Hi, we want to add a small ducted quadcopter with a camera to our range, for people who have never flown one. We sell online only, about 50,000 a year. Most of our flyer returns are dead motors, parcels that were thrown about, or a beginner's first crash into a wall. So it has to put up with all three, and our repair room must be able to change a motor without a soldering iron. It has to hold its place in the air by itself, indoors as well as outdoors. It also has to stay inside EU class C0.

Targets: no bigger than 210 x 180 x 60 mm ready to fly, and no more than 160 g. Ten minutes of hover on a charge, and control out to 100 m in the open. The camera shoots 2K and tilts from the handset, from straight up to straight down, end to end within 3 seconds. Customers will buy spare batteries, so a swap takes one hand and no tools. The battery charges out of the drone on the Micro-USB leads that we already pack. People should see at a glance on top that it is on. We may sell clip-on finger grilles later, so leave a place for them. For abuse, count on 50 N from a thumb on the power button, 30 N upward under any one motor in a bad landing, and 30 N pushing the camera straight back.

We have our own assembly line and a small machine shop. Around us are the usual suppliers: sheet metal and stamping, die casting, circuit boards, springs, plastics moulding, turned parts, films and foams, plating and printing, cable harnesses, and the catalogue houses for motors, radios and connectors.

## Design

**What hover costs**

I budget 135 g, which leaves slack under 160 g. Each rotor then lifts 0.135 × 9.81 / 4 = 0.33 N. For control in a breeze I want about twice that at full power.

With four rotors of 31.5 mm radius, the ideal hover power is 1.32^1.5 / √(2 × 1.2 × 0.0125) = 8.8 W. Blades this small put roughly half of their shaft power into lift, so the shafts need about 17 W. Motor losses and electronics bring the total to about 26 W. From one 3.7 V cell that is 7 A.

The abuse loads are 50 N on the button, 30 N under a motor and 30 N on the camera.

**Rotor size against motor size**

The size limit would take rotors of about 37 mm radius, which would save some 15% of the ideal power. For the same thrust, though, torque rises with radius. At 31.5 mm and an estimated 15,000 rpm, hover takes 17 W / 4 / 1,571 rad/s = 2.7 mN·m. At 37 mm it would take 3.2, which is all that the motor I want is rated for. That means a heavier motor inside heavier rings, so I stay at 31.5 mm.

The rotors stand at x ±52 and y ±38 mm. Their ducts have a bore of 33.6 mm radius, which leaves the tips 2.1 mm. The bores come to 18.4 mm from the centreline, so a body 36 mm wide just fits between them. Fore and aft only 8.8 mm separates two bores, so neighbouring rings merge into a web. That web ties the frame together and carries the motor wires inward.

**Motors that don't come back**

Small brushed motors are simple to drive, but their brushes wear out, and dead motors are among the main returns. I take a bought brushless outrunner of 7,500 rpm/V, rated 3.2 and 5.5 mN·m peak, with two ball bearings. It drives the propeller directly. At 21,300 rpm thrust rises by (21.3/15)² = 2, and torque to about 5.4 mN·m. That is at most 2% inside the peak, on an estimated speed, so it must be measured, and the throttle capped if it comes out higher.

Three M1.6 screws from below pass through a cap and the pod into the motor's base. Each motor plugs into the main board with a latched 6 A connector, so nobody solders to change one.

The three-blade propellers are moulded in PA6, which bends where a stiffer plastic would chip. They press onto a knurled 1.5 mm shaft, two of each hand.

**A frame that takes the landing**

Each pod hangs on three struts, 24.8 mm from pod to bore. With 30 N under a motor, each strut carries about 10 N. If both ends are held, the plain strut sees 10 × 24.8 / 2 / 5 mm³ = 25 MPa. If the thin ring lets the outer end turn, the inner end sees about 47 MPa, more than ABS stands. The truth lies between, so all three struts, including the hardly stronger one that carries the wires, must be made deeper until even the worst case holds. One strut per pod is an open channel with two tabs, where the three motor wires are laid in from above.

At 50,000 a year the shells are moulded ABS with 1.1 mm walls. They part at z 26.5 mm, through the rings, so that the upper half forms the ducts' rounded mouths and the lower half the struts and pods. Twenty thread-forming screws, 1.4 x 5 mm, close them from below. The same screw holds the boards, camera and servo. Each ring has two 1.2 x 5 mm slots in its underside and two in its top for the later grilles.

**Turning the camera through 180 degrees**

A servo directly on the camera's axis would be simplest. It is 15 mm long, though, and beside the camera the body has only 18 − 11.4 = 6.6 mm. It would also need all of its 180 degrees. So the servo lies across the body behind the nose wall, and a 38-tooth wheel drives a 32-tooth gear on the camera. The camera's 180 degrees then take 180 × 32 / 38 = 152 of the servo's.

About 5 g of camera, 5 mm off its axis, needs 0.25 mN·m; the drive is rated for 7 at the camera. A saddle in the frame holds the servo's boss and so sets the 17.5 mm between the axes. A clamp with foam tape only presses the servo down.

The camera turns on 5.4 mm journals, trapped between posts of the frame and slots in the upper shell. A 30 N push puts 15 N on each post, 6.1 mm above the seam: about 7 MPa at its foot, where ABS stands some 40. The right trunnion is hollow and passes the camera's lead.

**A battery that is part of the hull**

A taller body could hold the battery above the boards, but then it needs a door in the upper shell and more hull around it. Under the tail, the pack's own floor is the drone's skin and carries the rear feet, and its weight balances camera and servo. It slides out rearwards on hooked rails and is held by a tongue that a thumb presses.

The cell is 1.2 Ah, or 4.44 Wh. Only a soft pad lies on it, in a 1.4 mm gap that lets it swell by 1 mm. Case and lid are PC-ABS V0, since they enclose a lithium cell, and are welded ultrasonically. A small board inside carries the Micro-USB socket, charger and protection, so spares charge on their own. Blade contacts with 0.4 mm of lead-in meet the drone's plug.

**Holding its place, and talking to the handset**

A bought flow camera looks down through a window in the belly, and a barometer on the main board gives height. The Wi-Fi video board sits in the belly too. At 3.7 V × 0.35 A = 1.3 W and 30 K/W, its heat sink runs about 39 K above the air around it. I stand the sink up through the deck, between two inlets behind the camera and vents in the webs. The aerials are wires of about 30 mm, a quarter wave at 2.4 GHz.

Six lamps shine through a film on the roof, which is printed black except at its icons. The power button beside them has 0.3 mm of float, so the shell never holds its switch down.

**Leads and order of assembly**

1. Motors, their wires and the caps go on the frame, then the video board from below and the main board from above.
2. The closed camera is laid on its posts. The servo follows, and its wheel is meshed in view, dot to dot.
3. The camera and main-board leads are plugged into the video board while its underside is open. The belly cover follows.
4. The upper shell has its own board, button and film. Its lead is 130 mm long, so it can be plugged with the shell held clear.
5. Screws, propellers and battery come last.

For a motor change, the upper shell lifts off over the propellers. The belly cover is screwed from inside, so reaching the video board also means taking the upper shell off first.

**Check against the brief**

- Size: met, 185 x 157 x 50 mm of the 210 x 180 x 60 allowed.
- Mass: met, about 139 g, which is 4 g over my budget, or about 147 g with the larger cell asked for below. This is also inside C0's 250 g; its limits of 19 m/s and 120 m of height have yet to be set in firmware and tested.
- Ten minutes of hover: missed. At 139 g hover takes about 27 W. 4.44 Wh / 27 W is 9.9 minutes to an empty cell, and the drone should land after about 8.7. The pack needs a cell of at least 1.5 Ah: with about 8 g more to lift, hover takes some 29 W, and the same 88% of 5.55 Wh then lasts about 10 minutes, at the cost of a larger case and a little thrust in hand. That leaves nothing over, on an estimated power, so it must be timed in flight. At the present width and height such a cell is 60 mm long. If the pack grows by those 12 mm at its tail, the centre of mass moves about 3 mm back and the rear rotors carry 8% more, which takes their motors to about their rating in hover. Where the pack grows, and what balances it, has to be worked out first. The model that follows doesn't yet have this cell, or the deeper struts and the clutch asked for below, and all of these must be in it before release.
- 100 m of control, and holding its place: to be tested.
- Camera travel: met, 90 degrees each way, 2 s end to end at 90 degrees a second, against 3 s. The gears leave 0.16 / 8 rad = 1.1 degrees of play, which may show as a small nod in the video.
- 2K video: the bought camera module gives it; whether the video board handles it isn't shown, and its supplier must confirm that.
- Micro-USB charging: met, by the pack's own charger and an 8.2 mm mouth for its socket.
- Lit signs: six lamps face up through the roof. Their brightness in sunlight has to be tried, and their current raised if they look dim.
- Places for grilles: met. Fingers reach the blades from above too, so slots under the rings alone would not do. The upper shell has two in each ring top as well, at least 30 degrees round from the nearest screw boss.
- One-handed battery swap: no tools, but one hand is to be tested. A drone this light may have to be held with the other hand while the pack slides; if so, the latch and the grip of the blade contacts must be eased.
- Motor change without soldering: met, though the twenty shell screws must come out first.
- 50 N on the button: to be tested. All of it passes through the switch into a 0.8 mm board. Unless the switch's maker allows 50 N, the button needs a stop that carries the load past it.
- 30 N under a motor: not yet met, since the worst case worked out above breaks a plain strut. The deeper struts aren't in the model yet, and are then to be tested.
- 30 N on the camera: the feet of the posts hold it; their 1 mm thin tips beside the journals, and the drive, are to be tested. A knock 8 mm off the axis gives 240 mN·m against the drive's 20, and there is no slipping clutch, so it can strip the servo's gears. The servo wheel needs one between its hub and its teeth, as the body can't widen, that slips between 7 and 20 mN·m at the camera. The spring that sets this, and the room for it, have to be worked out and tried. After a slip, one sweep of the servo against a stop at each end of the travel brings the camera back to level. A plain lens barrel would meet the wall behind the camera only 15 to 16 degrees past each end, and the servo's own travel runs out at 17. A rib above and below the barrel therefore meets that wall 5 to 6 degrees past. Until the clutch is in, the servo must not be driven against these stops.
- Motor life, a crash into a wall, and thrown parcels in their carton: to be tested.

One more point is open: full thrust is twice the weight on a full cell, but only an estimated 1.6 times just before landing. The larger cell lowers these to about 1.8 and 1.5. That is short of what I want in a breeze, even on a full cell, so motor and propeller must change.

design.py (build123d, millimetres) builds the pieces and their assembly, and ends with product, the parts list, where each made piece names the folder of its shop programs. Its other words: bodies: what moves as one, the first standing still; joins: how the copies of a body hold; joints: a tree, each at 0 in the pose drawn; after: joints that move first; holds_by: the pair that keeps a setting, or hand, or load; lifted: off the floor for this move; couples: gears, screws, belts and cables; cables: drawn only; order: each copy with the way it comes from, and how far; show: about six seconds of the product at work; comes_out: pulls right out; limbs: a latch, tab or flap that bends as part of its piece; yearly: how many are made in a year; spec: the ratings, loads, sizes and flows of such a product; drives: what moves each axis; tools: tool points with their payload; balances: it walks, flies, swims or balances. Part 1 of 3:

FILE: design.py
"""Ducted camera quadcopter, 185 x 157 x 50 mm. The nose points to -y, the drone's left to +x."""

import functools
import math

from build123d import *


WALL = 1.1  # of all shells
DRAFT, SHUT_DRAFT = 1, 3  # the second where the mould's halves meet in an opening
UP = (Align.CENTER, Align.CENTER, Align.MIN)
SIDES = (1, -1)
SHELL_COLOUR = "#2b2c2f plastic"

# Levels above the floor
BELLY_Z = 5.5
DECK_Z = 19.6  # underside of rings, webs and deck
FLOOR_Z = DECK_Z + WALL
SEAM_Z = 26.5  # between lower frame and upper shell
CROWN_Z = 29.7

# Rotors and guard rings. Angles are those of the front left ring, from +x; the others mirror it.
ROTOR_X, ROTOR_Y = 52, 38
CORNERS = ((1, -1), (-1, -1), (-1, 1), (1, 1))  # front left, front right, rear right, rear left
BLADE_ANGLES = (104, 77, 35, 100)
RING_R, BORE_R, WAIST_R = 40.5, 33.6, 3
CAP_EDGE_R, RING_LEAN, RING_FOOT_R = 2.8, 24, 3
THROAT_Z = 22.4
RING_SCREW_R, RING_SCREW_ANGLES = 36.7, (42, -49, -120)
CLIP_SLOT_R, CLIP_TOP_R, CLIP_SLOT, CLIP_ANGLES = 36.9, 37.6, (1.2, 5), (0, -79)  # under and on top of the rings, for the clip-on grilles, which are not fitted
VENT, VENT_XS, VENT_Y = (1, 3.5), (30.4, 33.2), 4
GATE_ANGLE, GATE_LAND = -90, (5, 0.9)  # an upright patch under the seam of each ring, as deep as its gate
DIMPLE_D, DIMPLE_DEPTH, WEB_DIMPLE_X, BELLY_DIMPLE_Y, PACK_DIMPLE_YS = 1.8, 0.25, 32, -14.6, (14, 40)

# Struts and motor pods
WIRE_ANGLE = 140
POD_R, POD_SEAM_Z, POD_WAIST_Z, MOTOR_Z, POD_RIM_Z, POD_CAP_Z = 8.8, 11.4, 12.4, 13.8, 14.4, 9.1
STRUT_SECTION = ((0.8, 1.3), (1.55, 0.5), (1.6, 0), (1.55, -1), (0.8, -2.4))  # half width, height over the widest line
STRUT_ROOT_SECTION, STRUT_ROOT_L = ((1.3, 1.6), (2.05, 0.8), (2.1, 0), (2.05, -1.1), (1.3, -2.5)), 1.6
WIRE_STRUT_SECTION = ((1.8, 2.1), (2.05, 1.5), (2.1, 0), (2.05, -1.1), (1.4, -1.9))
CHANNEL_SECTION = ((1.15, 5), (1.05, -0.9))  # open on top, under two tabs
TAB_RS, TAB_L, TAB_W, TAB_UNDER = (19, 27), 3, 1.1, 1.2
LUG_W = 6.4
MOTOR_SCREW_R, MOTOR_SCREW_D, MOTOR_SCREW_L, MOTOR_SEAT_Z = 5.8, 1.6, 5, 10.5

# Body. Control points run from the nose over the top to the tail.
BODY_HW, FLANK_LEAN = 18, 8
RIDGE = ((13, -63.6, SEAM_Z), (13, -63.4, 34), (13, -63, 43), (13, -60.5, 47.3), (13, -52, 48.3), (13, -35, 49.4), (12.9, -12, 48.9), (12.2, 15, 45.3), (11.3, 40, 40.3), (11, 52.5, 37.6), (11, 56.5, 34.8), (11, 57, 30), (11, 57.2, SEAM_Z))
SHOULDER = ((-59.6, SEAM_Z), (-59.4, 33), (-59, 40.5), (-57, 44), (-50, 45), (-35, 46.3), (-12, 46.5), (15, 42.8), (37, 38.2), (47, 35.6), (49.8, 32.8), (50.3, 29.5), (50.5, SEAM_Z))
CROWN_RISE, TAIL_BULGE = 0.7, 2
BLEND = ((0, 39, 29.3, 38), (7, 33.6, 28.7, 37.7), (14, 26, 28, 36.2), (21, 20.8, 27.7, 33.6), (28, 18.2, 27.5, 29.4))  # web into flank: y, toe x, toe z, head z
BLISTER_Y, BLISTER = -54, ((SEAM_Z, 17, 3, 4.4), (33, 16.4, 2.9, 4), (37, 16, 2, 2.7), (38.6, 15.8, 0.6, 0.9))  # z, x, half depth, half length
TRAY = ((SEAM_Z, 0, 0, 0), (24, 0.7, 0.1, 0.2), (21.6, 2.8, 0.2, 0.8), (DECK_Z, 6.5, 0.3, 1.8))  # z; drawn in at nose, side, tail
RECESS_DEPTH = 0.9
RECESS_TOP = ((-31, 45.3), (-10, 45.1), (15, 41.9), (42, 36))
RECESS_LOW = ((41, 31.8), (16, 36.3), (-3, 38.3), (-20, 38.6))
RECESS_NOSE = (-25, 44)
RECESS_RIB = ((-16, 40.4), (8, 39.2), (33, 35.2))
RECESS_BAR_Y = 37.3
NOTCH_HW, NOTCH_Y, NOTCH_R = 11.4, -40.4, 2
INLET_X, INLET_W, INLET_Z = 1.9, 2.2, 22.6  # cooling air comes in behind the camera
ROOF_SEAM_Y, ROOF_SEAM_W, ROOF_SEAM_DEPTH = -11.8, 0.5, 0.2
PANEL, PANEL_R, PANEL_Y, PANEL_Z, PANEL_T = (20, 23), 2.5, -25.3, 48.5, 0.8
LAMP_X, LAMP_PITCH, LAMP_WINDOW = 4.4, 6, 4.4
BUTTON_D, BUTTON_Y, BUTTON_TOP_Z, BUTTON_SLOPE, BUTTON_STOP_Z, BUTTON_FLANGE_D = 7.4, -2.3, 48, 6.7, 46, 9.4  # its top follows the roof, just under it
BUTTON_FLOAT = 0.3  # over its flange, so that the shell never presses the switch
BUTTON_KEY_W, BUTTON_COLLAR_D = 1.6, 11.8  # a lug in the collar's notch keeps the slope in line

# Thread-forming screws, one size throughout
SCREW_D, SCREW_L, PILOT_D, CLEAR_D, HEAD_ROOM_D, BOSS_D = 1.4, 5, 1.1, 1.7, 3.1, 3.2
SHELL_SEAT_Z, SHELL_BOSS_Z = 22.6, 23.7
NOSE_SCREW, WEB_SCREW = (19, -54), (24.3, 10)
CHEEK_SCREW, CHEEK_BOSS_D = (16.2, -57.6), 2.8
CHEEK_SOCKET_D = CHEEK_BOSS_D + 0.5
GUSSET, GUSSET_AT, GUSSET_Z, GUSSET_LEAN = (2.2, 3), (18.4, -56.2), 21, 24  # in the crevice between cheek and ring, as the wall of that screw's socket

# Camera and its tilt drive
TILT_Y, TILT_Z, TILT_RANGE = -51.5, 32.6, 90
CAMERA_BACK = ((0, 22, 20.6, 2.6), (1.6, 21.92, 20.45, 2.6), (4, 21.7, 19.6, 2.6), (7.6, 20.4, 14.6, 2.5), (10, 17.5, 7, 2.2))  # y, width, height, corner
CAMERA_FRONT = ((0, 22, 20.6, 2.6), (-3.2, 21.85, 20.4, 2.6), (-7.2, 19.6, 13.6, 2.6))
BARREL_D, BARREL_ROOT_D, BARREL_L = 16.6, 19.4, 12
BEZEL_D, BEZEL_BORE, BEZEL_H = 14.6, 12.6, 1.3
GATE_POCKET_W, GATE_POCKET_H = 2, 0.5  # in the bezel's back, so that the gate's stub doesn't lift it
LENS_D, SENSOR_W, SENSOR_Y = 7, 8, (-6, -2.5)
SENSOR_RIB_L, SENSOR_RIB_H, SENSOR_PLAY = 7, 2.4, 0.04  # two ribs keep the horizon level
STOP_RIB, STOP_RIB_FOOT = ((-3, 1.4, 10.18), (0.3 - BARREL_L, 1.2, 10.1)), 8  # y, width, height over the axis; its foot lies in the barrel's wall
CAMERA_SCREWS = ((6.3, 4.4), (-6.3, -4.4))  # x, z
JOURNAL_D, JOURNAL_PLAY, TRUNNION_BORE = 5.4, 0.2, 3.2
PEG, PEG_X = (2.3, 1.8), 8  # half diagonals of the gear's peg, along the parting and across it
SEAT_RUN_OUT = 0.1  # the peg's seat runs out through the drafted inner face of its block
POST_W, COLLAR_T, PEG_GRIP = JOURNAL_D + 2.4, 0.25, 0.02
MODULE, GEAR_TEETH, WHEEL_TEETH, BACKLASH, GEAR_X, GEAR_W = 0.5, 32, 38, 0.08, 12.95, 1.35
GEAR_LEAD = 0.5  # chamfer of the tilt gear's teeth, which leads the wheel into mesh and clears the nose
GEAR_FACE_R = MODULE * (GEAR_TEETH + 2) / 2 - GEAR_LEAD
GEAR_SPAN, SERVO_DROP = MODULE * (GEAR_TEETH + WHEEL_TEETH) / 2, 4  # the servo's shaft lies so many degrees below the camera's axis
SERVO_Y, SERVO_Z = TILT_Y + GEAR_SPAN * math.cos(math.radians(SERVO_DROP)), TILT_Z - GEAR_SPAN * math.sin(math.radians(SERVO_DROP))
SERVO_W, SERVO_L, SERVO_H, SERVO_X, SPLINE_D, SPLINE_FLAT, SPLINE_L = 8.2, 16, 15, 10.2, 3.9, 1.5, 2.3  # 2 g servo
SERVO_MID_Y = SERVO_Y - SERVO_W / 2 + SERVO_L / 2
SERVO_BOSS_D, SERVO_BOSS_H, HUB_SETBACK = 5.9, 0.8, 1.3  # the boss round its shaft sits in a saddle of the frame
CRADLE_XS, CRADLE_PLAY = (-4.2, 8.4), 0.2
TAPE, TAPE_T, TAPE_ROOM = (12, 11), 1, 0.7  # double-sided foam tape between servo and clamp
CLAMP_Z, CLAMP_T, CLAMP_SCREWS = SERVO_Z + SERVO_W / 2 + TAPE_ROOM, 1.2, ((-7.7, -35), (CRADLE_XS[1], -19.7))

# Boards
MAIN_BOARD, MAIN_Y, MAIN_Z, MAIN_T = (30, 67), 16.5, 25.3, 1
MAIN_HOLES = [(s * 12, y) for s in SIDES for y in (-14, 46)]
PANEL_BOARD, PANEL_BOARD_Y, PANEL_BOARD_Z, THIN_BOARD_T = (22, 41), -16, 40.2, 0.8
PANEL_HOLES = ((8.7, -4), (-8.7, -4), (0, -28.3))
CHARGE_BOARD, CHARGE_Y, CHARGE_Z = (27, 11), -4.1, 12.8
CHARGE_HOLES = ((11.2, -0.9), (-11.2, -0.9))
CHARGE_LAMP, CHARGE_LAMP_HOLE = (7, -3.2), 1.8  # seen through the battery's lid
BOARD_HOLE_D, BOARD_R, PLUG_GRIP, PLUG_TIGHT = 1.7, 1.5, 2, 0.02
POWER_WIRE_D, WIRE_D, CORE_D, COAX_D = 1.6, 0.95, 0.55, 1.4  # 20 AWG, 24 AWG, 32 AWG, and fourteen micro-coaxial cores
TWIST_PITCH = 1.4  # of a lead's cores where they turn over
VIDEO_BOARD, VIDEO_Y, VIDEO_Z, VIDEO_HOLES = (18, 20), -28.5, 15.7, ((6.5, -36), (1, -20.4))
VIDEO_PORT, VIDEO_PORT_AT = (4.2, 15), (-12.1, -30.2)  # in the deck, beside the board; both plugs pass it
VIDEO_SOCKET_X, VIDEO_SOCKET_Y = 4.2, -24.6  # backs of its two sockets, which open to the sides
COAX_SOCKET, COAX_PLUG, COAX_AT = (2, 7.6, 0.7), (3.2, 9, 1.2), (-7, -33.2)
SHIELD_W, SHIELD_H, SINK, SINK_FINS, SINK_X, SINK_ROOM = 9, 1.4, (10, 10, 6), 5, 2, 0.4  # the sink stands up through the deck
FLOW_BOARD, FLOW_Z = (21, 7), 13
MOTOR_SOCKETS = [(sx * 10.7, 5 + sy * 9.5) for sx, sy in CORNERS]
MOTOR_SOCKET, MOTOR_PITCH, MOTOR_PLUG_GRIP = (7.6, 10, 2), 2, 1.2  # Molex Pico-Lock 2.0, three ways
SIGNAL_SOCKET = (2.9, 6, 4.3)  # JST SH, four ways
SERVO_SOCKET, VIDEO_SOCKET, LAMP_SOCKET, PANEL_SOCKET = (11.8, 25), (-11.8, 25), (11.8, 33.2), (0, -12)
AERIAL_PAD = (-6, 48)
SWITCH_W, SWITCH_H, SWITCH_BODY_H, SWITCH_KNOB_D, SWITCH_TRAVEL = 6, 4.3, 3.5, 3.5, 0.25

# Belly and battery
BELLY_HW, BELLY_LEAN, BELLY_R, JOINT_Y, JOINT_GAP = 15.6, 3, 4, -11, 0.2
BELLY_ROWS = ((-9, BELLY_Z), (-17, BELLY_Z), (-25, 6.5), (-33, 9.5), (-42, 13.5), (-50, 16.5), (-56, 18.2))  # y, underside
BELLY_SCREWS = ((13.2, -20.5), (-13.2, -20.5))
FOOT, FOOT_X, FRONT_FOOT_Y, REAR_FOOT_Y = (4.8, 9.4), 9.6, -18, 40
WINDOW, WINDOW_Y, WINDOW_Z, WINDOW_T, EYE_X = (22.6, 8), -32, 6.8, 0.5, 7.6
AIR_HOLE = (-5.5, -24.4)
PACK_TAIL_Y, PACK_CORNER_Y, LID_Z, LID_HW = 55.6, 52.4, 18.3, 16.55
RAIL_X, RAIL_Z, HOOK_X, HOOK_L, HOOK_YS = 16.75, 17.1, 15.7, 7, (-4, 21, 41)
HOOK_TOP_Z, HOOK_SHUT = LID_Z - 0.2, 0.15
RAMP_H, RAMP_L, RAMP_SIDE = 0.6, 2.5, 0.4  # lead-in of each hook, and of the lid's edges
RAIL_LUG_X, RAIL_LUG_L = 18.4, 8.6  # beside the middle hook
WELD_RIDGE_W, WELD_RIDGE_H = 0.5, 0.35  # energy director under the lid
TONGUE_W, TONGUE_SLOT, TONGUE_ROOT_Y, TONGUE_TIP_Y, LIP_Z, BARB, LATCH_LIFT = 10, 1.1, 1, -14.6, 7.8, 0.8, 5.6
TONGUE_T, TONGUE_TOP_Z, TONGUE_ROOM_Z, SILL_DRAFT = 1.4, LIP_Z + 1.2, LIP_Z + 2.45, 2.5
CELL, PAD, PAD_T = (25, 48, 10.3), (18, 36), 2  # the soft pad is all that lies on the cell, which may swell by 1
BULKHEAD_Y, BULKHEAD_T, BULKHEAD_Z = 2.1, 1, 14.4  # between the cell and its board
BUFFER, BUFFER_T, BUFFER_ROOM = (22, 7), 1, 0.8  # foam on the cell's front
CELL_FRONT_Y, CELL_TOP_Z = BULKHEAD_Y + BULKHEAD_T / 2 + BUFFER_ROOM, BELLY_Z + WALL + CELL[2]
CELL_Y, CELL_TAB_Z, CELL_TAB_X = CELL_FRONT_Y + CELL[1] / 2, BULKHEAD_Z + 1.1, -7  # x of the minus tab
SOCKET, BLADE_X, BLADE_T, BLADE_H, BLADE_L, PLUG_L = (8, 6.5, 4.5), 2, 0.8, 2.5, 7, 5
BLADE_LEAD, BLADE_FLOAT = 0.4, 0.4  # the blades find their slots, and carry none of the pack's weight
PIN_D, PIN_HOLE_D, PIN_L, PLUG_ROOM = 1.5, 1.8, 2, 0.15  # the plug is soldered into the main board, and backed by the deck
BEAD_D, BEAD_L, BEAD_X, BEAD_PADS = 1.2, 2.5, 6.6, ((5.9, -0.6), (7.3, -0.6))  # thermistor, on the cell's tab end
SOCKET_Z = CHARGE_Z + THIN_BOARD_T
SOCKET_Y = CHARGE_Y - CHARGE_BOARD[1] / 2 + SOCKET[1] / 2
TAIL, TAIL_X, MINUS_PAD = (3.4, 3.6, 0.4), 2.5, (-11, -6.2)  # the cell's plus lead is soldered onto the socket's tail, its minus lead ahead of the protection
PLUG_Y = JOINT_Y - 1 - PLUG_L / 2
SUPPLY_PADS = [(s * BLADE_X, PLUG_Y + 0.3) for s in SIDES]
USB_X, USB_W = 8.7, 8.2  # mouth of a Micro-USB B receptacle
MOUTHS = ((0, 2 * BLADE_X + 2.6, SOCKET_Z + 0.1), (USB_X, USB_W, SOCKET_Z - 0.2))  # x, width, sill

# Motor 1204, from its mounting face
BELL_D, BELL_Z0, BELL_Z1, BELL_TOP, SHAFT_D, SHAFT_TOP = 16, 2.2, 9, 9.8, 1.5, 14.8
BASE_D, BASE_T, TUBE_D, TUBE_H = 15.6, 2, 5, 7.8
STATOR_D, STATOR_Z, STATOR_H, TEETH, POLES = 12, 3.6, 4, 9, 12
BELL_T, AIR_GAP, CLIP_BORE, CLIP_T = 0.65, 0.25, 1.2, 0.3
KNURL_D, KNURL_L, KNURL_RIBS = 1.6, 3.3, 10  # its ribs bite into the propeller's bore
BEARING_D, BEARING_W, BEARING_ZS = 4, 2, (0.6, 5.8)  # 681X-ZZ

# Propeller, from the underside of its neck
PROP_Z, PROP_R, HUB_D, HUB_H, NECK_D, NECK_H, BLADE_Z = 24, 31.5, 11, 6, 7.4, 0.5, 3.2
BLADE = ((3.9, 6.6, 37, 1.2), (9, 11.6, 26, 1.1), (15, 14.2, 20.5, 1), (22, 13.2, 18, 0.9), (28, 11.2, 15.5, 0.8), (32, 9.8, 14, 0.8))  # radius, chord, pitch angle, thickness
BLADE_CAMBER, BLADE_EDGE = 0.04, 0.6


def slope(degrees):
    return math.tan(math.radians(degrees))


def polar(r, angle):
    return r * math.cos(math.radians(angle)), r * math.sin(math.radians(angle))


def on_ring(corner, r, angle, across=0):
    """A place in plan at one of the four rings."""
    (x, y), (u, v) = polar(r, angle), polar(across, angle + 90)
    return corner[0] * (ROTOR_X + x + u), corner[1] * (ROTOR_Y - y - v)


def ring_angle(corner, angle):
    x, y = polar(1, angle)
    return math.degrees(math.atan2(-corner[1] * y, corner[0] * x))


def on_rings(r, angle, z=0):
    return [Location((*on_ring(c, r, angle), z), (0, 0, ring_angle(c, angle))) for c in CORNERS]


def flank_x(z, inset=0):
    return BODY_HW - inset - (z - SEAM_Z) * slope(FLANK_LEAN)


def strut_z(r):
    """Height of the struts' widest line."""
    return POD_WAIST_Z + (r - POD_R) * (THROAT_Z - POD_WAIST_Z) / (BORE_R - POD_R)


def posts(places, root, tip, d, mode=Mode.ADD, draft=0.5):
    """Bosses or cored holes along z, d across at the tip and drafted toward the root."""
    radii = (d / 2 + abs(tip - root) * slope(draft), d / 2)
    with Locations(*[(x, y, min(root, tip)) for x, y in places]):
        Cone(*(radii if tip > root else radii[::-1]), abs(tip - root), align=UP, mode=mode)


def holes(places, z0, z1, d):
    with Locations(*[(x, y, z0) for x, y in places]):
        Cylinder(d / 2, z1 - z0, align=UP, mode=Mode.SUBTRACT)


def block(xs, ys, zs, mode=Mode.ADD):
    with Locations((sum(xs) / 2, sum(ys) / 2, sum(zs) / 2)):
        Box(abs(xs[1] - xs[0]), abs(ys[1] - ys[0]), abs(zs[1] - zs[0]), mode=mode)


def rib(at, size, root, tip, mode=Mode.ADD, draft=DRAFT, draft_y=None):
    """A rib or cored slot along z, of that size at its tip."""
    grown = [side + 2 * abs(tip - root) * slope(angle) for side, angle in zip(size, (draft, draft_y or draft))]
    add(Solid.make_loft([Wire.make_rect(*sides, Plane((*at, z))) for z, sides in ((root, grown), (tip, size))], ruled=True), mode=mode)


def dimples(places, z):
    """Shallow dishes in a face that looks down."""
    posts(places, z - DIMPLE_DEPTH, z + DIMPLE_DEPTH, DIMPLE_D, Mode.SUBTRACT, 50)


def peg_section(grip=0):
    """A diamond, so that the gear fits only with its teeth in time."""
    along, across = (half + grip for half in PEG)
    return [(along, 0), (0, across), (-along, 0), (0, -across)]


RING_SCREWS = [on_ring(c, RING_SCREW_R, a) for c in CORNERS for a in RING_SCREW_ANGLES] + [(s * NOSE_SCREW[0], NOSE_SCREW[1]) for s in SIDES]
WEB_SCREWS = [(sx * WEB_SCREW[0], sy * WEB_SCREW[1]) for sx, sy in CORNERS]
MOTOR_SCREWS = [on_ring(c, MOTOR_SCREW_R, WIRE_ANGLE + a) for c in CORNERS for a in (60, 180, 300)]
CHEEK_SCREWS = [(s * CHEEK_SCREW[0], CHEEK_SCREW[1]) for s in SIDES]
SHELL_SCREWS = RING_SCREWS + WEB_SCREWS + CHEEK_SCREWS
LAMPS = [(s * LAMP_X, PANEL_Y + k * LAMP_PITCH) for s in SIDES for k in (-1, 0, 1)]


# ---------------------------------------------------------------- outer forms; with an inset, the room inside

def ring_pair(inset, z):
    """Plan of the two left rings with the web between them."""
    r, waist_x = RING_R - inset, ROTOR_X + math.sqrt((RING_R + WAIST_R) ** 2 - ROTOR_Y ** 2)
    share = r / (RING_R + WAIST_R)
    touch = (ROTOR_X + (waist_x - ROTOR_X) * share, ROTOR_Y * (1 - share))
    with BuildSketch(Plane.XY.offset(z)) as plan:
        with BuildLine():
            Line((ROTOR_X - r, -ROTOR_Y), (ROTOR_X - r, ROTOR_Y))
            for s in SIDES:
                ThreePointArc((ROTOR_X - r, s * ROTOR_Y), (ROTOR_X, s * (ROTOR_Y + r)), (touch[0], s * touch[1]))
            ThreePointArc(touch, (waist_x - WAIST_R - inset, 0), (touch[0], -touch[1]))
        make_face()
    return plan.sketch


def bell_mouth(inset):
    """The air way through a ring's cap."""
    r, top = BORE_R + 0.1, CROWN_Z + 0.05
    with BuildPart() as way:
        with BuildSketch(Plane.XZ):
            with BuildLine():
                lip = Bezier((r + inset, SEAM_Z), (r + 0.3 + inset, SEAM_Z + 1.4 - 0.5 * inset), (r + 2.2 + 0.4 * inset, top - 0.25 - inset), (r + 3.9, top - inset))
                Polyline(lip @ 1, (r + 3.9, top + 1), (0, top + 1), (0, SEAM_Z), lip @ 0)
            make_face()
        revolve(axis=Axis.Z)
    return way.part.rotate(Axis.Z, -90)


def ring_bore(inset):
    """The air way through a ring's lower half."""
    r, foot = BORE_R + inset, DECK_Z + inset
    with BuildPart() as way:
        with BuildSketch(Plane.XZ):
            with BuildLine():
                if inset:
                    Polyline((0, SEAM_Z), (r + 0.05, SEAM_Z), (r + 0.2, foot), (0, foot), close=True)
                else:
                    Polyline((r + 1.3, foot), (0, foot), (0, SEAM_Z), (r + 0.1, SEAM_Z), (r, THROAT_Z), (r + 0.05, foot + 1.2))
                    RadiusArc((r + 0.05, foot + 1.2), (r + 1.3, foot), -1.5)
            make_face()
        revolve(axis=Axis.Z)
    return way.part.rotate(Axis.Z, -90)


def rail(points):
    last = len(points) - 3
    return Edge.make_bspline(points, [0] * 3 + list(range(last + 1)) + [last] * 3, 3)


def drawn_in(points, inset):
    """A side profile (y, z) moved inward."""
    out = []
    for k, (y, z) in enumerate(points):
        (y0, z0), (y1, z1) = points[max(k - 1, 0)], points[min(k + 1, len(points) - 1)]
        ahead, behind = Vector(y1 - y, z1 - z), Vector(y - y0, z - z0)
        way = (ahead.normalized() + behind.normalized()) / 2 if 0 < k < len(points) - 1 else Vector(0, math.copysign(1, z1 - z0))
        out.append((y + inset * way.Y / way.length ** 2, z - inset * way.X / way.length ** 2))
    return out


@functools.cache
def spine(inset):
    """The body above the seam: crowned top, a chamfer from nose to tail, leaning flanks."""
    top = drawn_in([p[1:] for p in RIDGE], inset)
    ridge = [(p[0] - 0.45 * inset, y, z) for p, (y, z) in zip(RIDGE, top)]
    shoulder = [(flank_x(z, inset), y, z) for y, z in drawn_in(SHOULDER, 0.5 * inset)]
    crown = [(0, y + TAIL_BULGE * (y > 45), z + CROWN_RISE * (z > 35)) for y, z in top]
    (left_ridge, right_ridge), (left, right) = ([rail([(s * x, y, z) for x, y, z in line]) for s in SIDES] for line in (ridge, shoulder))
    faces = [*Shell.make_loft([Wire([e]) for e in (left_ridge, rail(crown), right_ridge)]).faces(),
             Face.make_surface_from_curves(left_ridge, left), Face.make_surface_from_curves(right_ridge, right),
             *(Face(Wire([e, Edge.make_line(e @ 1, e @ 0)])) for e in (left, right))]
    rim = [e for f in faces for e in f.edges() if (e @ 0.5).Z < SEAM_Z + 0.01]
    return Solid(Shell([*faces, Face(Wire(rim))])).fix()


def web_blend(inset):
    """The left web rises into the flank."""
    sections = []
    for y, toe_x, toe_z, head_z in [(-r[0], *r[1:]) for r in BLEND[:0:-1]] + list(BLEND):
        toe, head = (toe_x - 0.6 * inset, y, toe_z - 0.9 * inset), (flank_x(head_z, inset) - 0.3, y, head_z)
        knee = (BODY_HW - 0.8 * inset + 0.1 * (toe_x - BODY_HW) - 0.2, y, toe_z + 0.13 * (head_z - toe_z) - 0.8 * inset)
        back = [head, (NOTCH_HW + 2.5, y, head_z), (NOTCH_HW + 2.5, y, SEAM_Z + 0.1 - inset), (toe[0], y, SEAM_Z + 0.1 - inset), toe]
        sections.append(Wire([Edge.make_bezier(toe, knee, head), *(Edge.make_line(a, b) for a, b in zip(back, back[1:]))]))
    return Solid.make_loft(sections)


def notch(inset, far_z):
    """The gap between the cheeks; it opens away from the seam."""
    with BuildPart() as gap:
        for z in (SEAM_Z, far_z):
            grow = inset + abs(z - SEAM_Z) * slope(0.6)
            with BuildSketch(Plane.XY.offset(z)):
                with Locations((0, NOTCH_Y + grow - 20)):
                    RectangleRounded(2 * (NOTCH_HW + grow), 40, NOTCH_R + grow)
        loft(ruled=True)
    return gap.part


def blister():
    return Solid.make_loft([Wire([Edge.make_ellipse(b, a, Plane((x, BLISTER_Y, z), x_dir=(0, 1, 0)))]) for z, x, a, b in BLISTER])


@functools.cache
def upper_form(inset):
    with BuildPart() as caps:
        extrude(ring_pair(inset, SEAM_Z), CROWN_Z - inset - SEAM_Z, dir=(0, 0, 1))
        fillet(caps.edges().group_by(Axis.Z)[-1], CAP_EDGE_R - inset)
        with Locations((ROTOR_X, ROTOR_Y), (ROTOR_X, -ROTOR_Y)):
            add(bell_mouth(inset), mode=Mode.SUBTRACT)
        add(web_blend(inset))
    with BuildPart() as form:
        add(spine(inset))
        add([caps.part, caps.part.mirror(Plane.YZ)])
        if not inset:
            add([blister(), blister().mirror(Plane.YZ)])
        add(notch(inset, 52), mode=Mode.SUBTRACT)
    return form.part


def tray_plan(z, nose, side, tail):
    ridge_x, tail_x, tail_y = RIDGE[0][0] - 0.4 * side, RIDGE[-1][0] - 0.4 * side, RIDGE[-1][1] - tail
    half = [(ridge_x, RIDGE[0][1] + nose), (BODY_HW - side, SHOULDER[0][0] + 0.8 * nose - 0.3 * side), (BODY_HW - side, SHOULDER[-1][0] - 0.6 * tail), (tail_x, tail_y)]
    corners = [(x, y, z) for x, y in [(-x, y) for x, y in half[::-1]] + half]
    return Wire([*(Edge.make_line(a, b) for a, b in zip(corners, corners[1:])), Edge.make_three_point_arc(corners[-1], (0, tail_y + TAIL_BULGE, z), corners[0])])


@functools.cache
def lower_form(inset):
    with BuildPart() as rings:
        loft([ring_pair(inset * 1.1 + (SEAM_Z - z) * slope(RING_LEAN), z) for z in (SEAM_Z, DECK_Z + inset)], ruled=True)
        fillet(rings.edges().group_by(Axis.Z)[0], RING_FOOT_R - inset)
        with Locations((ROTOR_X, ROTOR_Y), (ROTOR_X, -ROTOR_Y)):
            add(ring_bore(inset), mode=Mode.SUBTRACT)
    with BuildPart() as form:
        lift = lambda z: z + inset * (SEAM_Z - z) / (SEAM_Z - DECK_Z)
        add(Solid.make_loft([tray_plan(lift(z), nose + inset * (1 - 0.1 * nose), side + inset, tail + inset) for z, nose, side, tail in TRAY]))
        add([rings.part, rings.part.mirror(Plane.YZ)])
        add(notch(inset, 0), mode=Mode.SUBTRACT)
    return form.part


def belly_section(y, z, inset):
    top, hw = SEAM_Z, BELLY_HW - inset
    with BuildSketch(Plane.XZ.offset(-y)) as section:
        low, high = (hw + (h - DECK_Z) * slope(BELLY_LEAN) for h in (z, top))
        Polygon((-low, z), (low, z), (high, top), (-high, top), align=None)
        fillet(section.vertices().group_by(Axis.Y)[0], BELLY_R - inset)
    return section.sketch


@functools.cache
def belly_form(inset):
    steep = [0] + [(b[1] - a[1]) / (a[0] - b[0]) for a, b in zip(BELLY_ROWS, BELLY_ROWS[1:])]
    with BuildPart() as form:
        loft([belly_section(y, z + inset * math.hypot(1, s), inset) for (y, z), s in zip(BELLY_ROWS, steep)])
        with BuildSketch(Plane.XY.offset(WINDOW_Z + inset + WINDOW_T * bool(inset))):
            with Locations((0, WINDOW_Y)):
                SlotOverall(WINDOW[0] + 2.4 - 2 * inset, WINDOW[1] + 2.4 - 2 * inset)
        extrude(amount=7, taper=-8)
        back, front = JOINT_Y - JOINT_GAP - inset, BELLY_ROWS[-1][0] + 1 + 4 * inset
        rib((0, (back + front) / 2), (50, back - front - 0.4), DECK_Z, 0, Mode.INTERSECT, 0.6)
        add(notch(inset, 0), mode=Mode.SUBTRACT)
    return form.part


def pack_plan(inset, z, front_y):
    hw, corner_y = BELLY_HW - inset - (DECK_Z - LID_Z) * slope(BELLY_LEAN), PACK_CORNER_Y - inset
    with BuildSketch(Plane.XY.offset(z)) as plan:
        with BuildLine():
            Polyline((hw, corner_y), (hw, front_y), (-hw, front_y), (-hw, corner_y))
            ThreePointArc((-hw, corner_y), (0, PACK_TAIL_Y - inset), (hw, corner_y))
        make_face()
        fillet(plan.vertices().group_by(Axis.Y)[-1], BELLY_R + 1.5 - inset)
    return plan.sketch


@functools.cache
def pack_form(inset):
    with BuildPart() as form:
        extrude(pack_plan(inset, LID_Z, JOINT_Y - 10), LID_Z - BELLY_Z - inset, dir=(0, 0, -1), taper=BELLY_LEAN)
        fillet([e for e in form.edges().group_by(Axis.Z)[0] if e.center().Y > JOINT_Y], BELLY_R - inset)
        rib((0, JOINT_Y + JOINT_GAP + inset + 40), (50, 80), LID_Z, 0, Mode.INTERSECT, 0.6)
    return form.part


def foot(inset):
    """A left foot, its cut corner toward +y, standing on z = 0."""
    w, l = FOOT[0] / 2 - inset, FOOT[1] / 2 - inset
    with BuildPart() as peg:
        for z, less, back in ((1.2 * inset, 0.55, 1.8), (BELLY_Z + 2.5 * inset + 0.6, 0, 0)):
            with BuildSketch(Plane.XY.offset(z)) as plan:
                a, b = w - less, l - less
                Polygon((-a, -b + back), (a, -b + back), (a, b - 1.5 * a), (0.1 * a, b), (-a, b), align=None)
                fillet(plan.vertices(), 0.7 - 0.4 * inset)
        loft(ruled=True)
    return peg.part


def feet(inset, y, way):
    left = foot(inset) if way > 0 else foot(inset).mirror(Plane.XZ)
    return [Pos(FOOT_X, y) * left, Pos(-FOOT_X, y) * left.mirror(Plane.YZ)]


def bar(section, r0, r1):
    """A strut along +x from a rotor's axis, or the channel in it."""
    outline = [*section, *[(-w, h) for w, h in section[::-1]]]
    return Solid.make_loft([Wire.make_polygon([(r, w, strut_z(r) + h) for w, h in outline]) for r in (r0, r1)], ruled=True)


@functools.cache
def spider():
    """A motor pod on its three struts; the one along +x carries the wires."""
    with BuildPart() as pod:
        add(bar(WIRE_STRUT_SECTION, POD_R - 0.7, BORE_R + 0.5))
        with PolarLocations(0, 2, 120, 240):
            add(bar(STRUT_SECTION, POD_R - 0.5, BORE_R + 0.5))
            add(bar(STRUT_ROOT_SECTION, POD_R - 0.7, POD_R + STRUT_ROOT_L))
        posts([(0, 0)], POD_CAP_Z - 1, POD_SEAM_Z, 2 * POD_R + 0.4, Mode.SUBTRACT, 10)
        with BuildSketch(Plane.XZ):
            Polygon((0, POD_SEAM_Z), (POD_R - 0.05, POD_SEAM_Z), (POD_R, POD_WAIST_Z), (POD_R - 0.05, POD_RIM_Z), (0, POD_RIM_Z), align=None)
        revolve(axis=Axis.Z)
        posts([(0, 0)], MOTOR_Z + 3, MOTOR_Z, BASE_D + 0.2, Mode.SUBTRACT, 2)
        block((BASE_D / 2 - 1, POD_R + 1), (-1.1, 1.1), (MOTOR_Z, POD_RIM_Z + 2), Mode.SUBTRACT)
        holes([(0, 0)], POD_SEAM_Z, MOTOR_Z, TUBE_D)
        holes([polar(MOTOR_SCREW_R, a) for a in (60, 180, 300)], POD_SEAM_Z, MOTOR_Z, MOTOR_SCREW_D + 0.3)
    return pod.part


def blade_section(r, chord, angle, thick):
    """Three points on a blade's mean line, trailing edge first, and the way up from it."""
    along, up = Vector(0, *polar(1, angle)), Vector(0, *polar(1, angle + 90))
    middle = Vector(r, 0, BLADE_Z)
    return [middle + along * (k * chord / 2) + up * (BLADE_CAMBER * chord * (0.6 - abs(k))) for k in (-1, 0, 1)], Vector(0, 0, 0.5 / math.cos(math.radians(angle)))


def camera_form(rows, inset, ruled):
    way = 1 if rows[-1][0] > 0 else -1
    with BuildPart() as form:
        for y, w, h, r in rows:
            share = y / rows[-1][0]
            with BuildSketch(Plane.XZ.offset(-(y - way * inset * share ** 2))):
                RectangleRounded(w - 2 * inset * (1 - 0.2 * share), h - 2 * inset * (1 - 0.45 * share ** 2), r - inset)
        loft(ruled=ruled)
    return form.part


def wire_way():
    """The channel in the wire strut, less its two tabs, and the windows under them."""
    with BuildPart() as way:
        add(bar(CHANNEL_SECTION, POD_R + 0.9, BORE_R + 1.6))
        for r, s in zip(TAB_RS, SIDES):
            ends, edge = (r - TAB_L / 2, r + TAB_L / 2), s * CHANNEL_SECTION[1][0]
            add(bar(((TAB_W / 2 + 0.2, 6), (TAB_W / 2 + 0.2, TAB_UNDER)), *ends).translate((0, edge - s * (TAB_W / 2 - 0.2), 0)), mode=Mode.SUBTRACT)
            add(tab_window(r, s, TAB_UNDER))
    return way.part


def tab_window(r, side, top):
    wall = side * CHANNEL_SECTION[1][0]
    sections = [[(r + u * (TAB_L / 2 + grow), wall - v * side * (TAB_W + grow), h) for u, v in ((-1, 0), (1, 0), (1, 1), (-1, 1))] for h, grow in ((top, 0), (-3, 0.25))]
    return Solid.make_loft([Wire.make_polygon([(x, y, strut_z(x) + h) for x, y, h in corners]) for corners in sections], ruled=True)


def on_flank(curves, depth, reach):
    """A patch on the left flank, from that depth outward; curves are runs of (y, z) that follow each other round it."""
    runs = [[Vector(flank_x(z, depth), y, z) for y, z in run] for run in curves]
    edges = [Edge.make_spline(run) for run in runs if len(run) > 1] + [Edge.make_line(a[-1], b[0]) for a, b in zip(runs, runs[1:] + runs[:1])]
    return Solid.extrude(Face(Wire(edges)), (reach, 0, 0))


def flank_recess():
    with BuildPart() as recess:
        add(on_flank((RECESS_TOP, RECESS_LOW, (RECESS_NOSE,)), RECESS_DEPTH, 4))
        add(on_flank(([(y, z + 0.45) for y, z in RECESS_RIB], [(y, z - 0.45) for y, z in RECESS_RIB[::-1]]), 2, 1.7), mode=Mode.SUBTRACT)
        add(on_flank([((RECESS_BAR_Y + dy, z),) for dy, z in ((-0.5, 30), (-0.5, 40), (0.5, 40), (0.5, 30))], 2, 1.7), mode=Mode.SUBTRACT)
    return recess.part


def both_sides(shape):
    return [shape, shape.mirror(Plane.YZ)]


def journal_seat(mode=Mode.SUBTRACT):
    with Locations((0, TILT_Y, TILT_Z)):
        Cylinder((JOURNAL_D + JOURNAL_PLAY) / 2, 2 * GEAR_X, rotation=(0, 90, 0), mode=mode)


def post_slots():
    """Slots in the cheeks that close on the frame's bearing posts."""
    with BuildPart() as slots:
        rib((0, TILT_Y), (2 * GEAR_X, POST_W + 0.15), SEAM_Z, TILT_Z, draft_y=SHUT_DRAFT)
        journal_seat(Mode.ADD)
    return slots.part


def battery_rail():
    with BuildPart() as left:
        block((RAIL_X, BODY_HW - 0.32), (JOINT_Y + 1, HOOK_YS[-1] + HOOK_L / 2 + 1), (RAIL_Z, DECK_Z + 0.3))
        block((RAIL_X, RAIL_LUG_X), (HOOK_YS[1] - RAIL_LUG_L / 2, HOOK_YS[1] + RAIL_LUG_L / 2), (RAIL_Z, DECK_Z + 0.3))
        for y in HOOK_YS:
            ends = ((y - HOOK_L / 2, HOOK_X, HOOK_TOP_Z), (y + HOOK_L / 2 - RAMP_L, HOOK_X, HOOK_TOP_Z), (y + HOOK_L / 2, HOOK_X + RAMP_SIDE, HOOK_TOP_Z - RAMP_H))
            add(Solid.make_loft([Wire.make_polygon([(x, at, RAIL_Z), (RAIL_X, at, RAIL_Z), (RAIL_X, at, top), (x, at, top)]) for at, x, top in ends], ruled=True))
    return left.part


def air_inlets():
    with BuildPart() as slots:
        for s in SIDES:
            rib((s * INLET_X, NOTCH_Y + WALL / 2 - 0.3), (INLET_W, WALL + 0.8), SEAM_Z, INLET_Z, draft=SHUT_DRAFT)
    return slots.part


def servo_cradle():
    """Two seats with stops, and a saddle for the servo's boss that sets the mesh."""
    seat_z, front, rear = SERVO_Z - SERVO_W / 2, SERVO_MID_Y - SERVO_L / 2 - CRADLE_PLAY, SERVO_MID_Y + SERVO_L / 2 + CRADLE_PLAY
    (right, left), saddle_x, top = CRADLE_XS, SERVO_X + 0.55, SERVO_Z + 1.6
    with BuildPart() as cradle:
        rib((left, SERVO_MID_Y + 0.8), (0.95, SERVO_L), FLOOR_Z, seat_z, draft=0.5)
        rib((right, SERVO_MID_Y), (0.95, SERVO_L + 1), FLOOR_Z, seat_z, draft=0.5)
        rib((right, front - 0.3), (1.1, 0.6), FLOOR_Z, seat_z + 2.4, draft=0.5)
        rib((right, front - 0.8), (0.95, 1.2), FLOOR_Z, SEAM_Z - 0.3, draft=0.5)
        rib((right + 0.6, rear + 0.5), (3, 1), FLOOR_Z, SERVO_Z, draft=0.5)
        rib((SERVO_X - SERVO_H - 0.65, SERVO_MID_Y), (1, 3), FLOOR_Z, SERVO_Z, draft=0.5)
        rib((SERVO_X - SERVO_H, SERVO_MID_Y), (1.4, 2.9), FLOOR_Z, seat_z - 0.2, draft=0.5)
        rib((saddle_x, SERVO_Y + 2), (0.9, SERVO_BOSS_D + 7), FLOOR_Z, top, draft=0.5)
        rib((saddle_x, SERVO_Y), (1.6, SERVO_BOSS_D), top, SERVO_Z - SERVO_BOSS_D / 2 - 0.3, Mode.SUBTRACT, 0.5)
        rib((saddle_x, SERVO_Y), (1.6, SERVO_BOSS_D), top, top - 0.8, Mode.SUBTRACT, 0.5, 30)
    return cradle.part


def button_lug(play, z0, z1, mode=Mode.ADD, y=0):
    block((-BUTTON_KEY_W / 2 - play, BUTTON_KEY_W / 2 + play), (y - BUTTON_COLLAR_D / 2 - 2 * play, y - BUTTON_D / 2), (z0, z1), mode)


# ---------------------------------------------------------------- moulded pieces

@functools.cache
def make_upper_shell():
    with BuildPart() as room:
        add(upper_form(WALL))
        backing = ([(RECESS_TOP[0][0] - 1, 52)], [(RECESS_TOP[-1][0] + 1, 52)], [(y + 2 * (y > 30) - (y < -10), z - 1) for y, z in RECESS_LOW], [(RECESS_NOSE[0] - 0.6, RECESS_NOSE[1] - 0.8)], [(RECESS_TOP[0][0] - 1, RECESS_NOSE[1] + 0.2)])
        add(both_sides(on_flank(backing, RECESS_DEPTH + 1, 4)), mode=Mode.SUBTRACT)
        rib((0, PANEL_Y), (PANEL[0] + 2, PANEL[1] + 2), 51, PANEL_Z - WALL, Mode.SUBTRACT)
        posts([(0, BUTTON_Y)], 51, BUTTON_STOP_Z - 1, BUTTON_COLLAR_D, Mode.SUBTRACT)
        posts(PANEL_HOLES, 51, PANEL_BOARD_Z + THIN_BOARD_T, BOSS_D, Mode.SUBTRACT, 0.7)
        posts(RING_SCREWS + WEB_SCREWS, CROWN_Z + 4, SEAM_Z, BOSS_D - 0.1, Mode.SUBTRACT, 0.7)
        posts(CHEEK_SCREWS, 48, SEAM_Z, CHEEK_BOSS_D + 0.1, Mode.SUBTRACT, 0.55)
    with BuildPart() as seam:  # across the roof, behind the icon panel
        block((-BODY_HW, BODY_HW), (ROOF_SEAM_Y - ROOF_SEAM_W / 2, ROOF_SEAM_Y + ROOF_SEAM_W / 2), (PANEL_Z - 0.7, 51))
        add(spine(ROOF_SEAM_DEPTH), mode=Mode.SUBTRACT)
    with BuildPart() as shell:
        add(upper_form(0))
        add(room.part, mode=Mode.SUBTRACT)
        posts(RING_SCREWS + WEB_SCREWS, SEAM_Z, SHELL_BOSS_Z, BOSS_D - 0.3, draft=0.7)
        posts(CHEEK_SCREWS, SEAM_Z, SHELL_BOSS_Z, CHEEK_BOSS_D, draft=0.7)
        for places, mouth, end in ((RING_SCREWS + CHEEK_SCREWS, SHELL_BOSS_Z, SHELL_SEAT_Z + SCREW_L + 0.6), (WEB_SCREWS, SHELL_BOSS_Z, CROWN_Z - 0.9), (PANEL_HOLES, PANEL_BOARD_Z + THIN_BOARD_T, PANEL_Z - WALL)):
            posts(places, mouth, end, PILOT_D - 0.1, Mode.SUBTRACT, 0.7)
        add(both_sides(flank_recess()), mode=Mode.SUBTRACT)
        with Locations(*[place for a in CLIP_ANGLES for place in on_rings(CLIP_TOP_R, a, CROWN_Z)]):
            Box(*CLIP_SLOT, 4, mode=Mode.SUBTRACT)
        with BuildSketch(Plane.XY.offset(PANEL_Z)):
            with Locations((0, PANEL_Y)):
                RectangleRounded(PANEL[0] + 0.4, PANEL[1] + 0.4, PANEL_R + 0.2)
        extrude(amount=3, taper=-3, mode=Mode.SUBTRACT)
        holes(LAMPS, PANEL_Z - 2, PANEL_Z, LAMP_WINDOW)
        holes([(0, BUTTON_Y)], BUTTON_STOP_Z, 51, BUTTON_D + 0.4)
        posts([(0, BUTTON_Y)], BUTTON_STOP_Z - 1, BUTTON_STOP_Z + BUTTON_FLOAT, BUTTON_FLANGE_D + 0.5, Mode.SUBTRACT)
        button_lug(0.12, BUTTON_STOP_Z - 1, BUTTON_STOP_Z + BUTTON_FLOAT, Mode.SUBTRACT, BUTTON_Y)
        add(post_slots(), mode=Mode.SUBTRACT)
        add(seam.part, mode=Mode.SUBTRACT)
    return shell.part


@functools.cache
def make_lower_frame():
    with BuildPart() as room:
        add(lower_form(WALL))
        posts(RING_SCREWS + CHEEK_SCREWS, DECK_Z, SHELL_BOSS_Z, HEAD_ROOM_D + 2 * WALL, Mode.SUBTRACT)
        posts(WEB_SCREWS, DECK_Z, SHELL_BOSS_Z + 1, HEAD_ROOM_D + 2 * WALL, Mode.SUBTRACT)
    with BuildPart() as fittings:
        for s in SIDES:  # bearing posts of the camera
            rib((s * (NOTCH_HW + WALL / 2), TILT_Y), (WALL - 0.12, POST_W - 0.1), SEAM_Z, TILT_Z - 0.1, draft=0.5, draft_y=SHUT_DRAFT)
        journal_seat()
        rib((GEAR_X + GEAR_W + 1, TILT_Y), (0.95, 4.4), FLOOR_Z, TILT_Z, draft=0.55)  # keeps the gear on its seat
        add(servo_cradle())
        posts(CLAMP_SCREWS, FLOOR_Z, CLAMP_Z, BOSS_D)
        holes(CLAMP_SCREWS, CLAMP_Z + CLAMP_T - SCREW_L - 0.7, CLAMP_Z, PILOT_D)
        # bosses of the boards
        posts(MAIN_HOLES, FLOOR_Z, MAIN_Z, BOSS_D)
        holes(MAIN_HOLES, FLOOR_Z, MAIN_Z, PILOT_D)
        posts(VIDEO_HOLES, DECK_Z, VIDEO_Z + THIN_BOARD_T, BOSS_D)
    with BuildPart() as frame:
        add(lower_form(0))
        for s in SIDES:
            rib((s * GUSSET_AT[0], GUSSET_AT[1]), GUSSET, SEAM_Z, GUSSET_Z, draft_y=GUSSET_LEAN)
        add(room.part, mode=Mode.SUBTRACT)
        with Locations(*on_rings(0, WIRE_ANGLE)):
            add(spider())
            add(wire_way(), mode=Mode.SUBTRACT)
        with Locations(*on_rings(RING_R - 0.4, GATE_ANGLE, SEAM_Z - GATE_LAND[1])):
            Box(0.8, *GATE_LAND, align=UP)
        posts(SHELL_SCREWS, DECK_Z - 1, SHELL_SEAT_Z, HEAD_ROOM_D, Mode.SUBTRACT)
        holes(SHELL_SCREWS, SHELL_SEAT_Z, SHELL_BOSS_Z, CLEAR_D)
        posts(CHEEK_SCREWS, SEAM_Z, SHELL_BOSS_Z, CHEEK_SOCKET_D, Mode.SUBTRACT, 1)
        posts(WEB_SCREWS, SEAM_Z, SHELL_BOSS_Z, BOSS_D, Mode.SUBTRACT, 8)  # sockets that locate the shell
        with Locations(*[place for a in CLIP_ANGLES for place in on_rings(CLIP_SLOT_R, a, FLOOR_Z)]):
            Box(*CLIP_SLOT, 6, mode=Mode.SUBTRACT)
        with Locations(*[(sx * x, sy * VENT_Y, FLOOR_Z) for sx, sy in CORNERS for x in VENT_XS]):
            Box(*VENT, 4, mode=Mode.SUBTRACT)
        dimples([(s * WEB_DIMPLE_X, 0) for s in SIDES], DECK_Z)
        add(air_inlets(), mode=Mode.SUBTRACT)
        # battery rails; a window over each hook lets the mould form it
        add(both_sides(battery_rail()))
        with Locations(*[(s * (HOOK_X - HOOK_SHUT + RAIL_X) / 2, y, DECK_Z) for s in SIDES for y in HOOK_YS]):
            Box(RAIL_X - HOOK_X + HOOK_SHUT, HOOK_L + 2 * HOOK_SHUT, SEAM_Z - DECK_Z, align=UP, mode=Mode.SUBTRACT)
        add(fittings.part)
        holes(VIDEO_HOLES, VIDEO_Z, FLOOR_Z, PILOT_D)
        holes(BELLY_SCREWS, DECK_Z, FLOOR_Z, CLEAR_D)
        with BuildSketch(Plane.XY.offset(DECK_Z)):
            with Locations(VIDEO_PORT_AT):
                RectangleRounded(*VIDEO_PORT, 1)
            with Locations((SINK_X, VIDEO_Y)):
                RectangleRounded(SINK[0] + 2 * SINK_ROOM, SINK[1] + 2 * SINK_ROOM, 0.6)
            with Locations((0, PLUG_Y)):  # holds the battery plug both ways, and lets its blades through
                Rectangle(SOCKET[0] + 2 * PLUG_ROOM, PLUG_L + 2 * PLUG_ROOM)
                Rectangle(2 * BLADE_X + BLADE_T + 0.8, PLUG_L / 2 + BLADE_L + 0.4, align=(Align.CENTER, Align.MIN))
        extrude(amount=WALL, mode=Mode.SUBTRACT)
    return frame.part


@functools.cache
def make_belly_cover():
    with BuildPart() as room:
        add(belly_form(WALL))
        add(feet(WALL, FRONT_FOOT_Y, -1))
        posts(BELLY_SCREWS, BELLY_Z, DECK_Z, BOSS_D, Mode.SUBTRACT)
        posts([(0, WINDOW_Y)], BELLY_Z, FLOW_Z, BOSS_D, Mode.SUBTRACT)
    with BuildPart() as cover:
        add(belly_form(0))
        add(feet(0, FRONT_FOOT_Y, -1))
        add(room.part, mode=Mode.SUBTRACT)
        posts(BELLY_SCREWS, DECK_Z, BELLY_Z + BELLY_R - WALL, PILOT_D - 0.15, Mode.SUBTRACT, 0.5)
        holes([(0, WINDOW_Y)], FLOW_Z + THIN_BOARD_T - SCREW_L - 0.6, FLOW_Z, PILOT_D)
        with BuildSketch(Plane.XY.offset(WINDOW_Z)):
            with Locations((0, WINDOW_Y)):
                SlotOverall(WINDOW[0] + 0.3, WINDOW[1] + 0.3)
        extrude(amount=WINDOW_T, mode=Mode.SUBTRACT)
        holes([(EYE_X, WINDOW_Y)], WINDOW_Z, WINDOW_Z + 2, 4.6)
        holes([(-EYE_X, WINDOW_Y)], WINDOW_Z, WINDOW_Z + 2, 3.3)
        holes([AIR_HOLE], BELLY_Z - 1, BELLY_Z + 3, 1)
        dimples([(0, BELLY_DIMPLE_Y)], BELLY_Z)
        # way in for plug and latch; its sill is the catch
        rib((0, JOINT_Y - 1), (TONGUE_W + 1, 3), DECK_Z, LIP_Z, Mode.SUBTRACT, SILL_DRAFT)
    return cover.part

@functools.cache
def make_battery_case():
    slot_x, front = TONGUE_W / 2 + TONGUE_SLOT, JOINT_Y + JOINT_GAP
    with BuildPart() as room:
        add(pack_form(WALL))
        add(feet(WALL, REAR_FOOT_Y, 1))
        posts(CHARGE_HOLES, BELLY_Z, CHARGE_Z, BOSS_D, Mode.SUBTRACT)
        rib((0, BULKHEAD_Y), (2 * BELLY_HW, BULKHEAD_T), BELLY_Z, BULKHEAD_Z, Mode.SUBTRACT, 0.5)
        for x, y in CHARGE_HOLES:  # tie the bosses to it
            rib((x, (y + BULKHEAD_Y) / 2), (1, BULKHEAD_Y - y), BELLY_Z, CHARGE_Z - 0.5, Mode.SUBTRACT, 0.5)
    with BuildPart() as case:
        add(pack_form(0))
        add(feet(0, REAR_FOOT_Y, 1))
        add(room.part, mode=Mode.SUBTRACT)
        holes(CHARGE_HOLES, SOCKET_Z - SCREW_L - 0.7, CHARGE_Z, PILOT_D)
        dimples([(0, y) for y in PACK_DIMPLE_YS], BELLY_Z)
        # latch tongue with its barb and thumb ribs
        block((-slot_x, slot_x), (JOINT_Y - 1, front + WALL + 0.3), (BELLY_Z, TONGUE_ROOM_Z), Mode.SUBTRACT)
        for s in SIDES:
            block((s * TONGUE_W / 2, s * slot_x), (JOINT_Y, TONGUE_ROOT_Y), (BELLY_Z, BELLY_Z + WALL), Mode.SUBTRACT)
        catch, under, top = JOINT_Y - JOINT_GAP - WALL - 0.35, LIP_Z + 0.2, TONGUE_TOP_Z
        with BuildSketch(Plane.YZ):
            Polygon((TONGUE_ROOT_Y + 0.9, BELLY_Z + WALL), (TONGUE_ROOT_Y + 0.7, BELLY_Z + TONGUE_T), (front + 2, BELLY_Z + TONGUE_T), (front + WALL, top), (TONGUE_TIP_Y, top), (TONGUE_TIP_Y, under + 0.2), (catch - 0.4, LIP_Z - BARB), (catch, LIP_Z - BARB),
                    (catch, under), (front - 0.05, under), (front, BELLY_Z), (TONGUE_ROOT_Y + 0.9, BELLY_Z), align=None)
        extrude(amount=TONGUE_W / 2, both=True)
        with BuildSketch(Plane.XY.offset(BELLY_Z)):
            with Locations((0, JOINT_Y + 5.6)):
                with GridLocations(0, 2.4, 1, 4):
                    SlotOverall(TONGUE_W - 1.4, 1.3)
            with Locations((0, TONGUE_ROOT_Y - 1)):
                RectangleRounded(2 * slot_x + 2.4, 6.4, 3)
                RectangleRounded(2 * slot_x + 0.2, 4.2, 1.9, mode=Mode.SUBTRACT)
                Rectangle(2 * slot_x + 4, 4, align=(Align.CENTER, Align.MAX), mode=Mode.SUBTRACT)
            with Locations((0, (front + 0.5 + TONGUE_ROOT_Y - 1) / 2)):
                with GridLocations(2 * slot_x + 1.3, 0, 2, 1):
                    Rectangle(1.1, TONGUE_ROOT_Y - 1 - front - 0.5)
        extrude(amount=-0.35)
        # mouths of the power socket and the charging socket
        for x, w, sill in MOUTHS:
            rib((x, front), (w, 2 * WALL + 0.6), LID_Z, sill, Mode.SUBTRACT, SHUT_DRAFT)
    return case.part


def lid_ramps():
    """Under the front of the lid's edges."""
    with BuildPart() as left:
        with BuildSketch(Plane.YZ.offset(BELLY_HW)):
            Polygon((JOINT_Y, LID_Z), (JOINT_Y + RAMP_L, LID_Z), (JOINT_Y, LID_Z + RAMP_H), align=None)
        extrude(amount=RAIL_X - BELLY_HW, dir=(1, 0, 0))
    return both_sides(left.part)


@functools.cache
def make_battery_lid():
    with BuildPart() as ridge:  # as moulded; it melts into the case's rim
        for side, front, mode in ((-1, JOINT_Y + 0.6, Mode.ADD), (1, JOINT_Y - 1, Mode.SUBTRACT)):
            loft([pack_plan(WALL / 2 + side * w / 2, z, front) for z, w in ((LID_Z, WELD_RIDGE_W), (LID_Z - WELD_RIDGE_H, 0.1))], ruled=True, mode=mode)
    with BuildPart() as lid:
        extrude(pack_plan(0, LID_Z, JOINT_Y + JOINT_GAP - 0.2), WALL, dir=(0, 0, 1))
        with BuildSketch(Plane.XY.offset(LID_Z)) as flange:  # its edges run in the frame's hooks
            with Locations((0, JOINT_Y)):
                Rectangle(2 * LID_HW, HOOK_YS[-1] + HOOK_L / 2 + 1 - JOINT_Y, align=(Align.CENTER, Align.MIN))
            chamfer(flange.vertices(), 0.9)
        extrude(amount=WALL)
        add(lid_ramps(), mode=Mode.SUBTRACT)
        extrude(pack_plan(WALL + 0.15, LID_Z, JOINT_Y + 1.6), 1, dir=(0, 0, -1))  # locates it for the weld
        extrude(pack_plan(WALL + 1.1, LID_Z, JOINT_Y), 1, dir=(0, 0, -1), mode=Mode.SUBTRACT)
        add(ridge.part)
        holes([CHARGE_LAMP], LID_Z, LID_Z + WALL, CHARGE_LAMP_HOLE)
    return lid.part


@functools.cache
def make_pod_cap():
    height, seat = POD_SEAM_Z - POD_CAP_Z, MOTOR_SEAT_Z - POD_CAP_Z
    screws = [polar(MOTOR_SCREW_R, a) for a in (60, 180, 300)]
    with BuildPart() as cap:
        posts([(0, 0)], height, 0, 2 * POD_R - 0.3, draft=2.5)
        fillet(cap.edges().group_by(Axis.Z)[0], 0.6)
        with BuildSketch(Plane.XZ):  # lug under the wire strut
            Polygon((POD_R - 1.2, 0.3), (POD_R + 1.2, 0.3), (POD_R + 3.2, 1), (POD_R + 3.2, 2.1), (POD_R + 1.2, 1.4), (POD_R - 1.2, 1.4), align=None)
        extrude(amount=LUG_W / 2, both=True)
        posts([(0, 0)], height + 1, WALL, TUBE_D + 0.6, Mode.SUBTRACT, 3)
        posts(screws, -1, seat, 3.5, Mode.SUBTRACT)
        holes(screws, seat, height, MOTOR_SCREW_D + 0.3)
    return cap.part


@functools.cache
def make_propeller_ccw():
    with BuildPart() as blade:
        sections = []
        for row in BLADE:
            line, up = blade_section(*row)
            top, under = ([p + up * (s * t) for p, t in zip(line, (BLADE_EDGE, row[3], BLADE_EDGE))] for s in SIDES)
            sections.append(Wire([Edge.make_three_point_arc(*top), Edge.make_line(top[2], under[2]), Edge.make_three_point_arc(*under[::-1]), Edge.make_line(under[0], top[0])]))
        add(Solid.make_loft(sections))
        with BuildSketch():  # rounded tip
            with BuildLine():
                tip = Spline([(PROP_R - back, y) for back, y in ((5, -6.6), (1.2, -4.5), (0.2, -2.6), (0, 0), (0.2, 2.6), (1.2, 4.5), (5, 6.6))])
                Polyline(tip @ 1, (PROP_R - 10, 12), (0, 12), (0, -12), (PROP_R - 10, -12), tip @ 0)
            make_face()
        extrude(amount=HUB_H + 1, mode=Mode.INTERSECT)
    with BuildPart() as prop:
        with BuildSketch(Plane.XZ):
            Polygon((0, 0), (NECK_D / 2, 0), (HUB_D / 2 - 0.05, NECK_H), (HUB_D / 2, BLADE_Z), (HUB_D / 2 - 0.05, HUB_H - 0.2), (HUB_D / 2 - 0.25, HUB_H), (0, HUB_H), align=None)
        revolve(axis=Axis.Z)
        add([blade.part.rotate(Axis.Z, a) for a in (0, 120, 240)])
        with BuildSketch(Plane.XZ):  # hub cored from below
            Polygon((2, 0), (HUB_D / 2 - 1.1, 0), (HUB_D / 2 - 1.2, HUB_H - 1.2), (2.1, HUB_H - 1.2), align=None)
        revolve(axis=Axis.Z, mode=Mode.SUBTRACT)
        holes([(0, 0)], 0, HUB_H, SHAFT_D)
        Cone(SHAFT_D / 2 + 0.3, SHAFT_D / 2 - 0.2, 0.7, align=UP, mode=Mode.SUBTRACT)
    return prop.part


@functools.cache
def make_propeller_cw():
    with BuildPart() as prop:
        add(mirror(make_propeller_ccw(), Plane.XZ, mode=Mode.PRIVATE))
    return prop.part
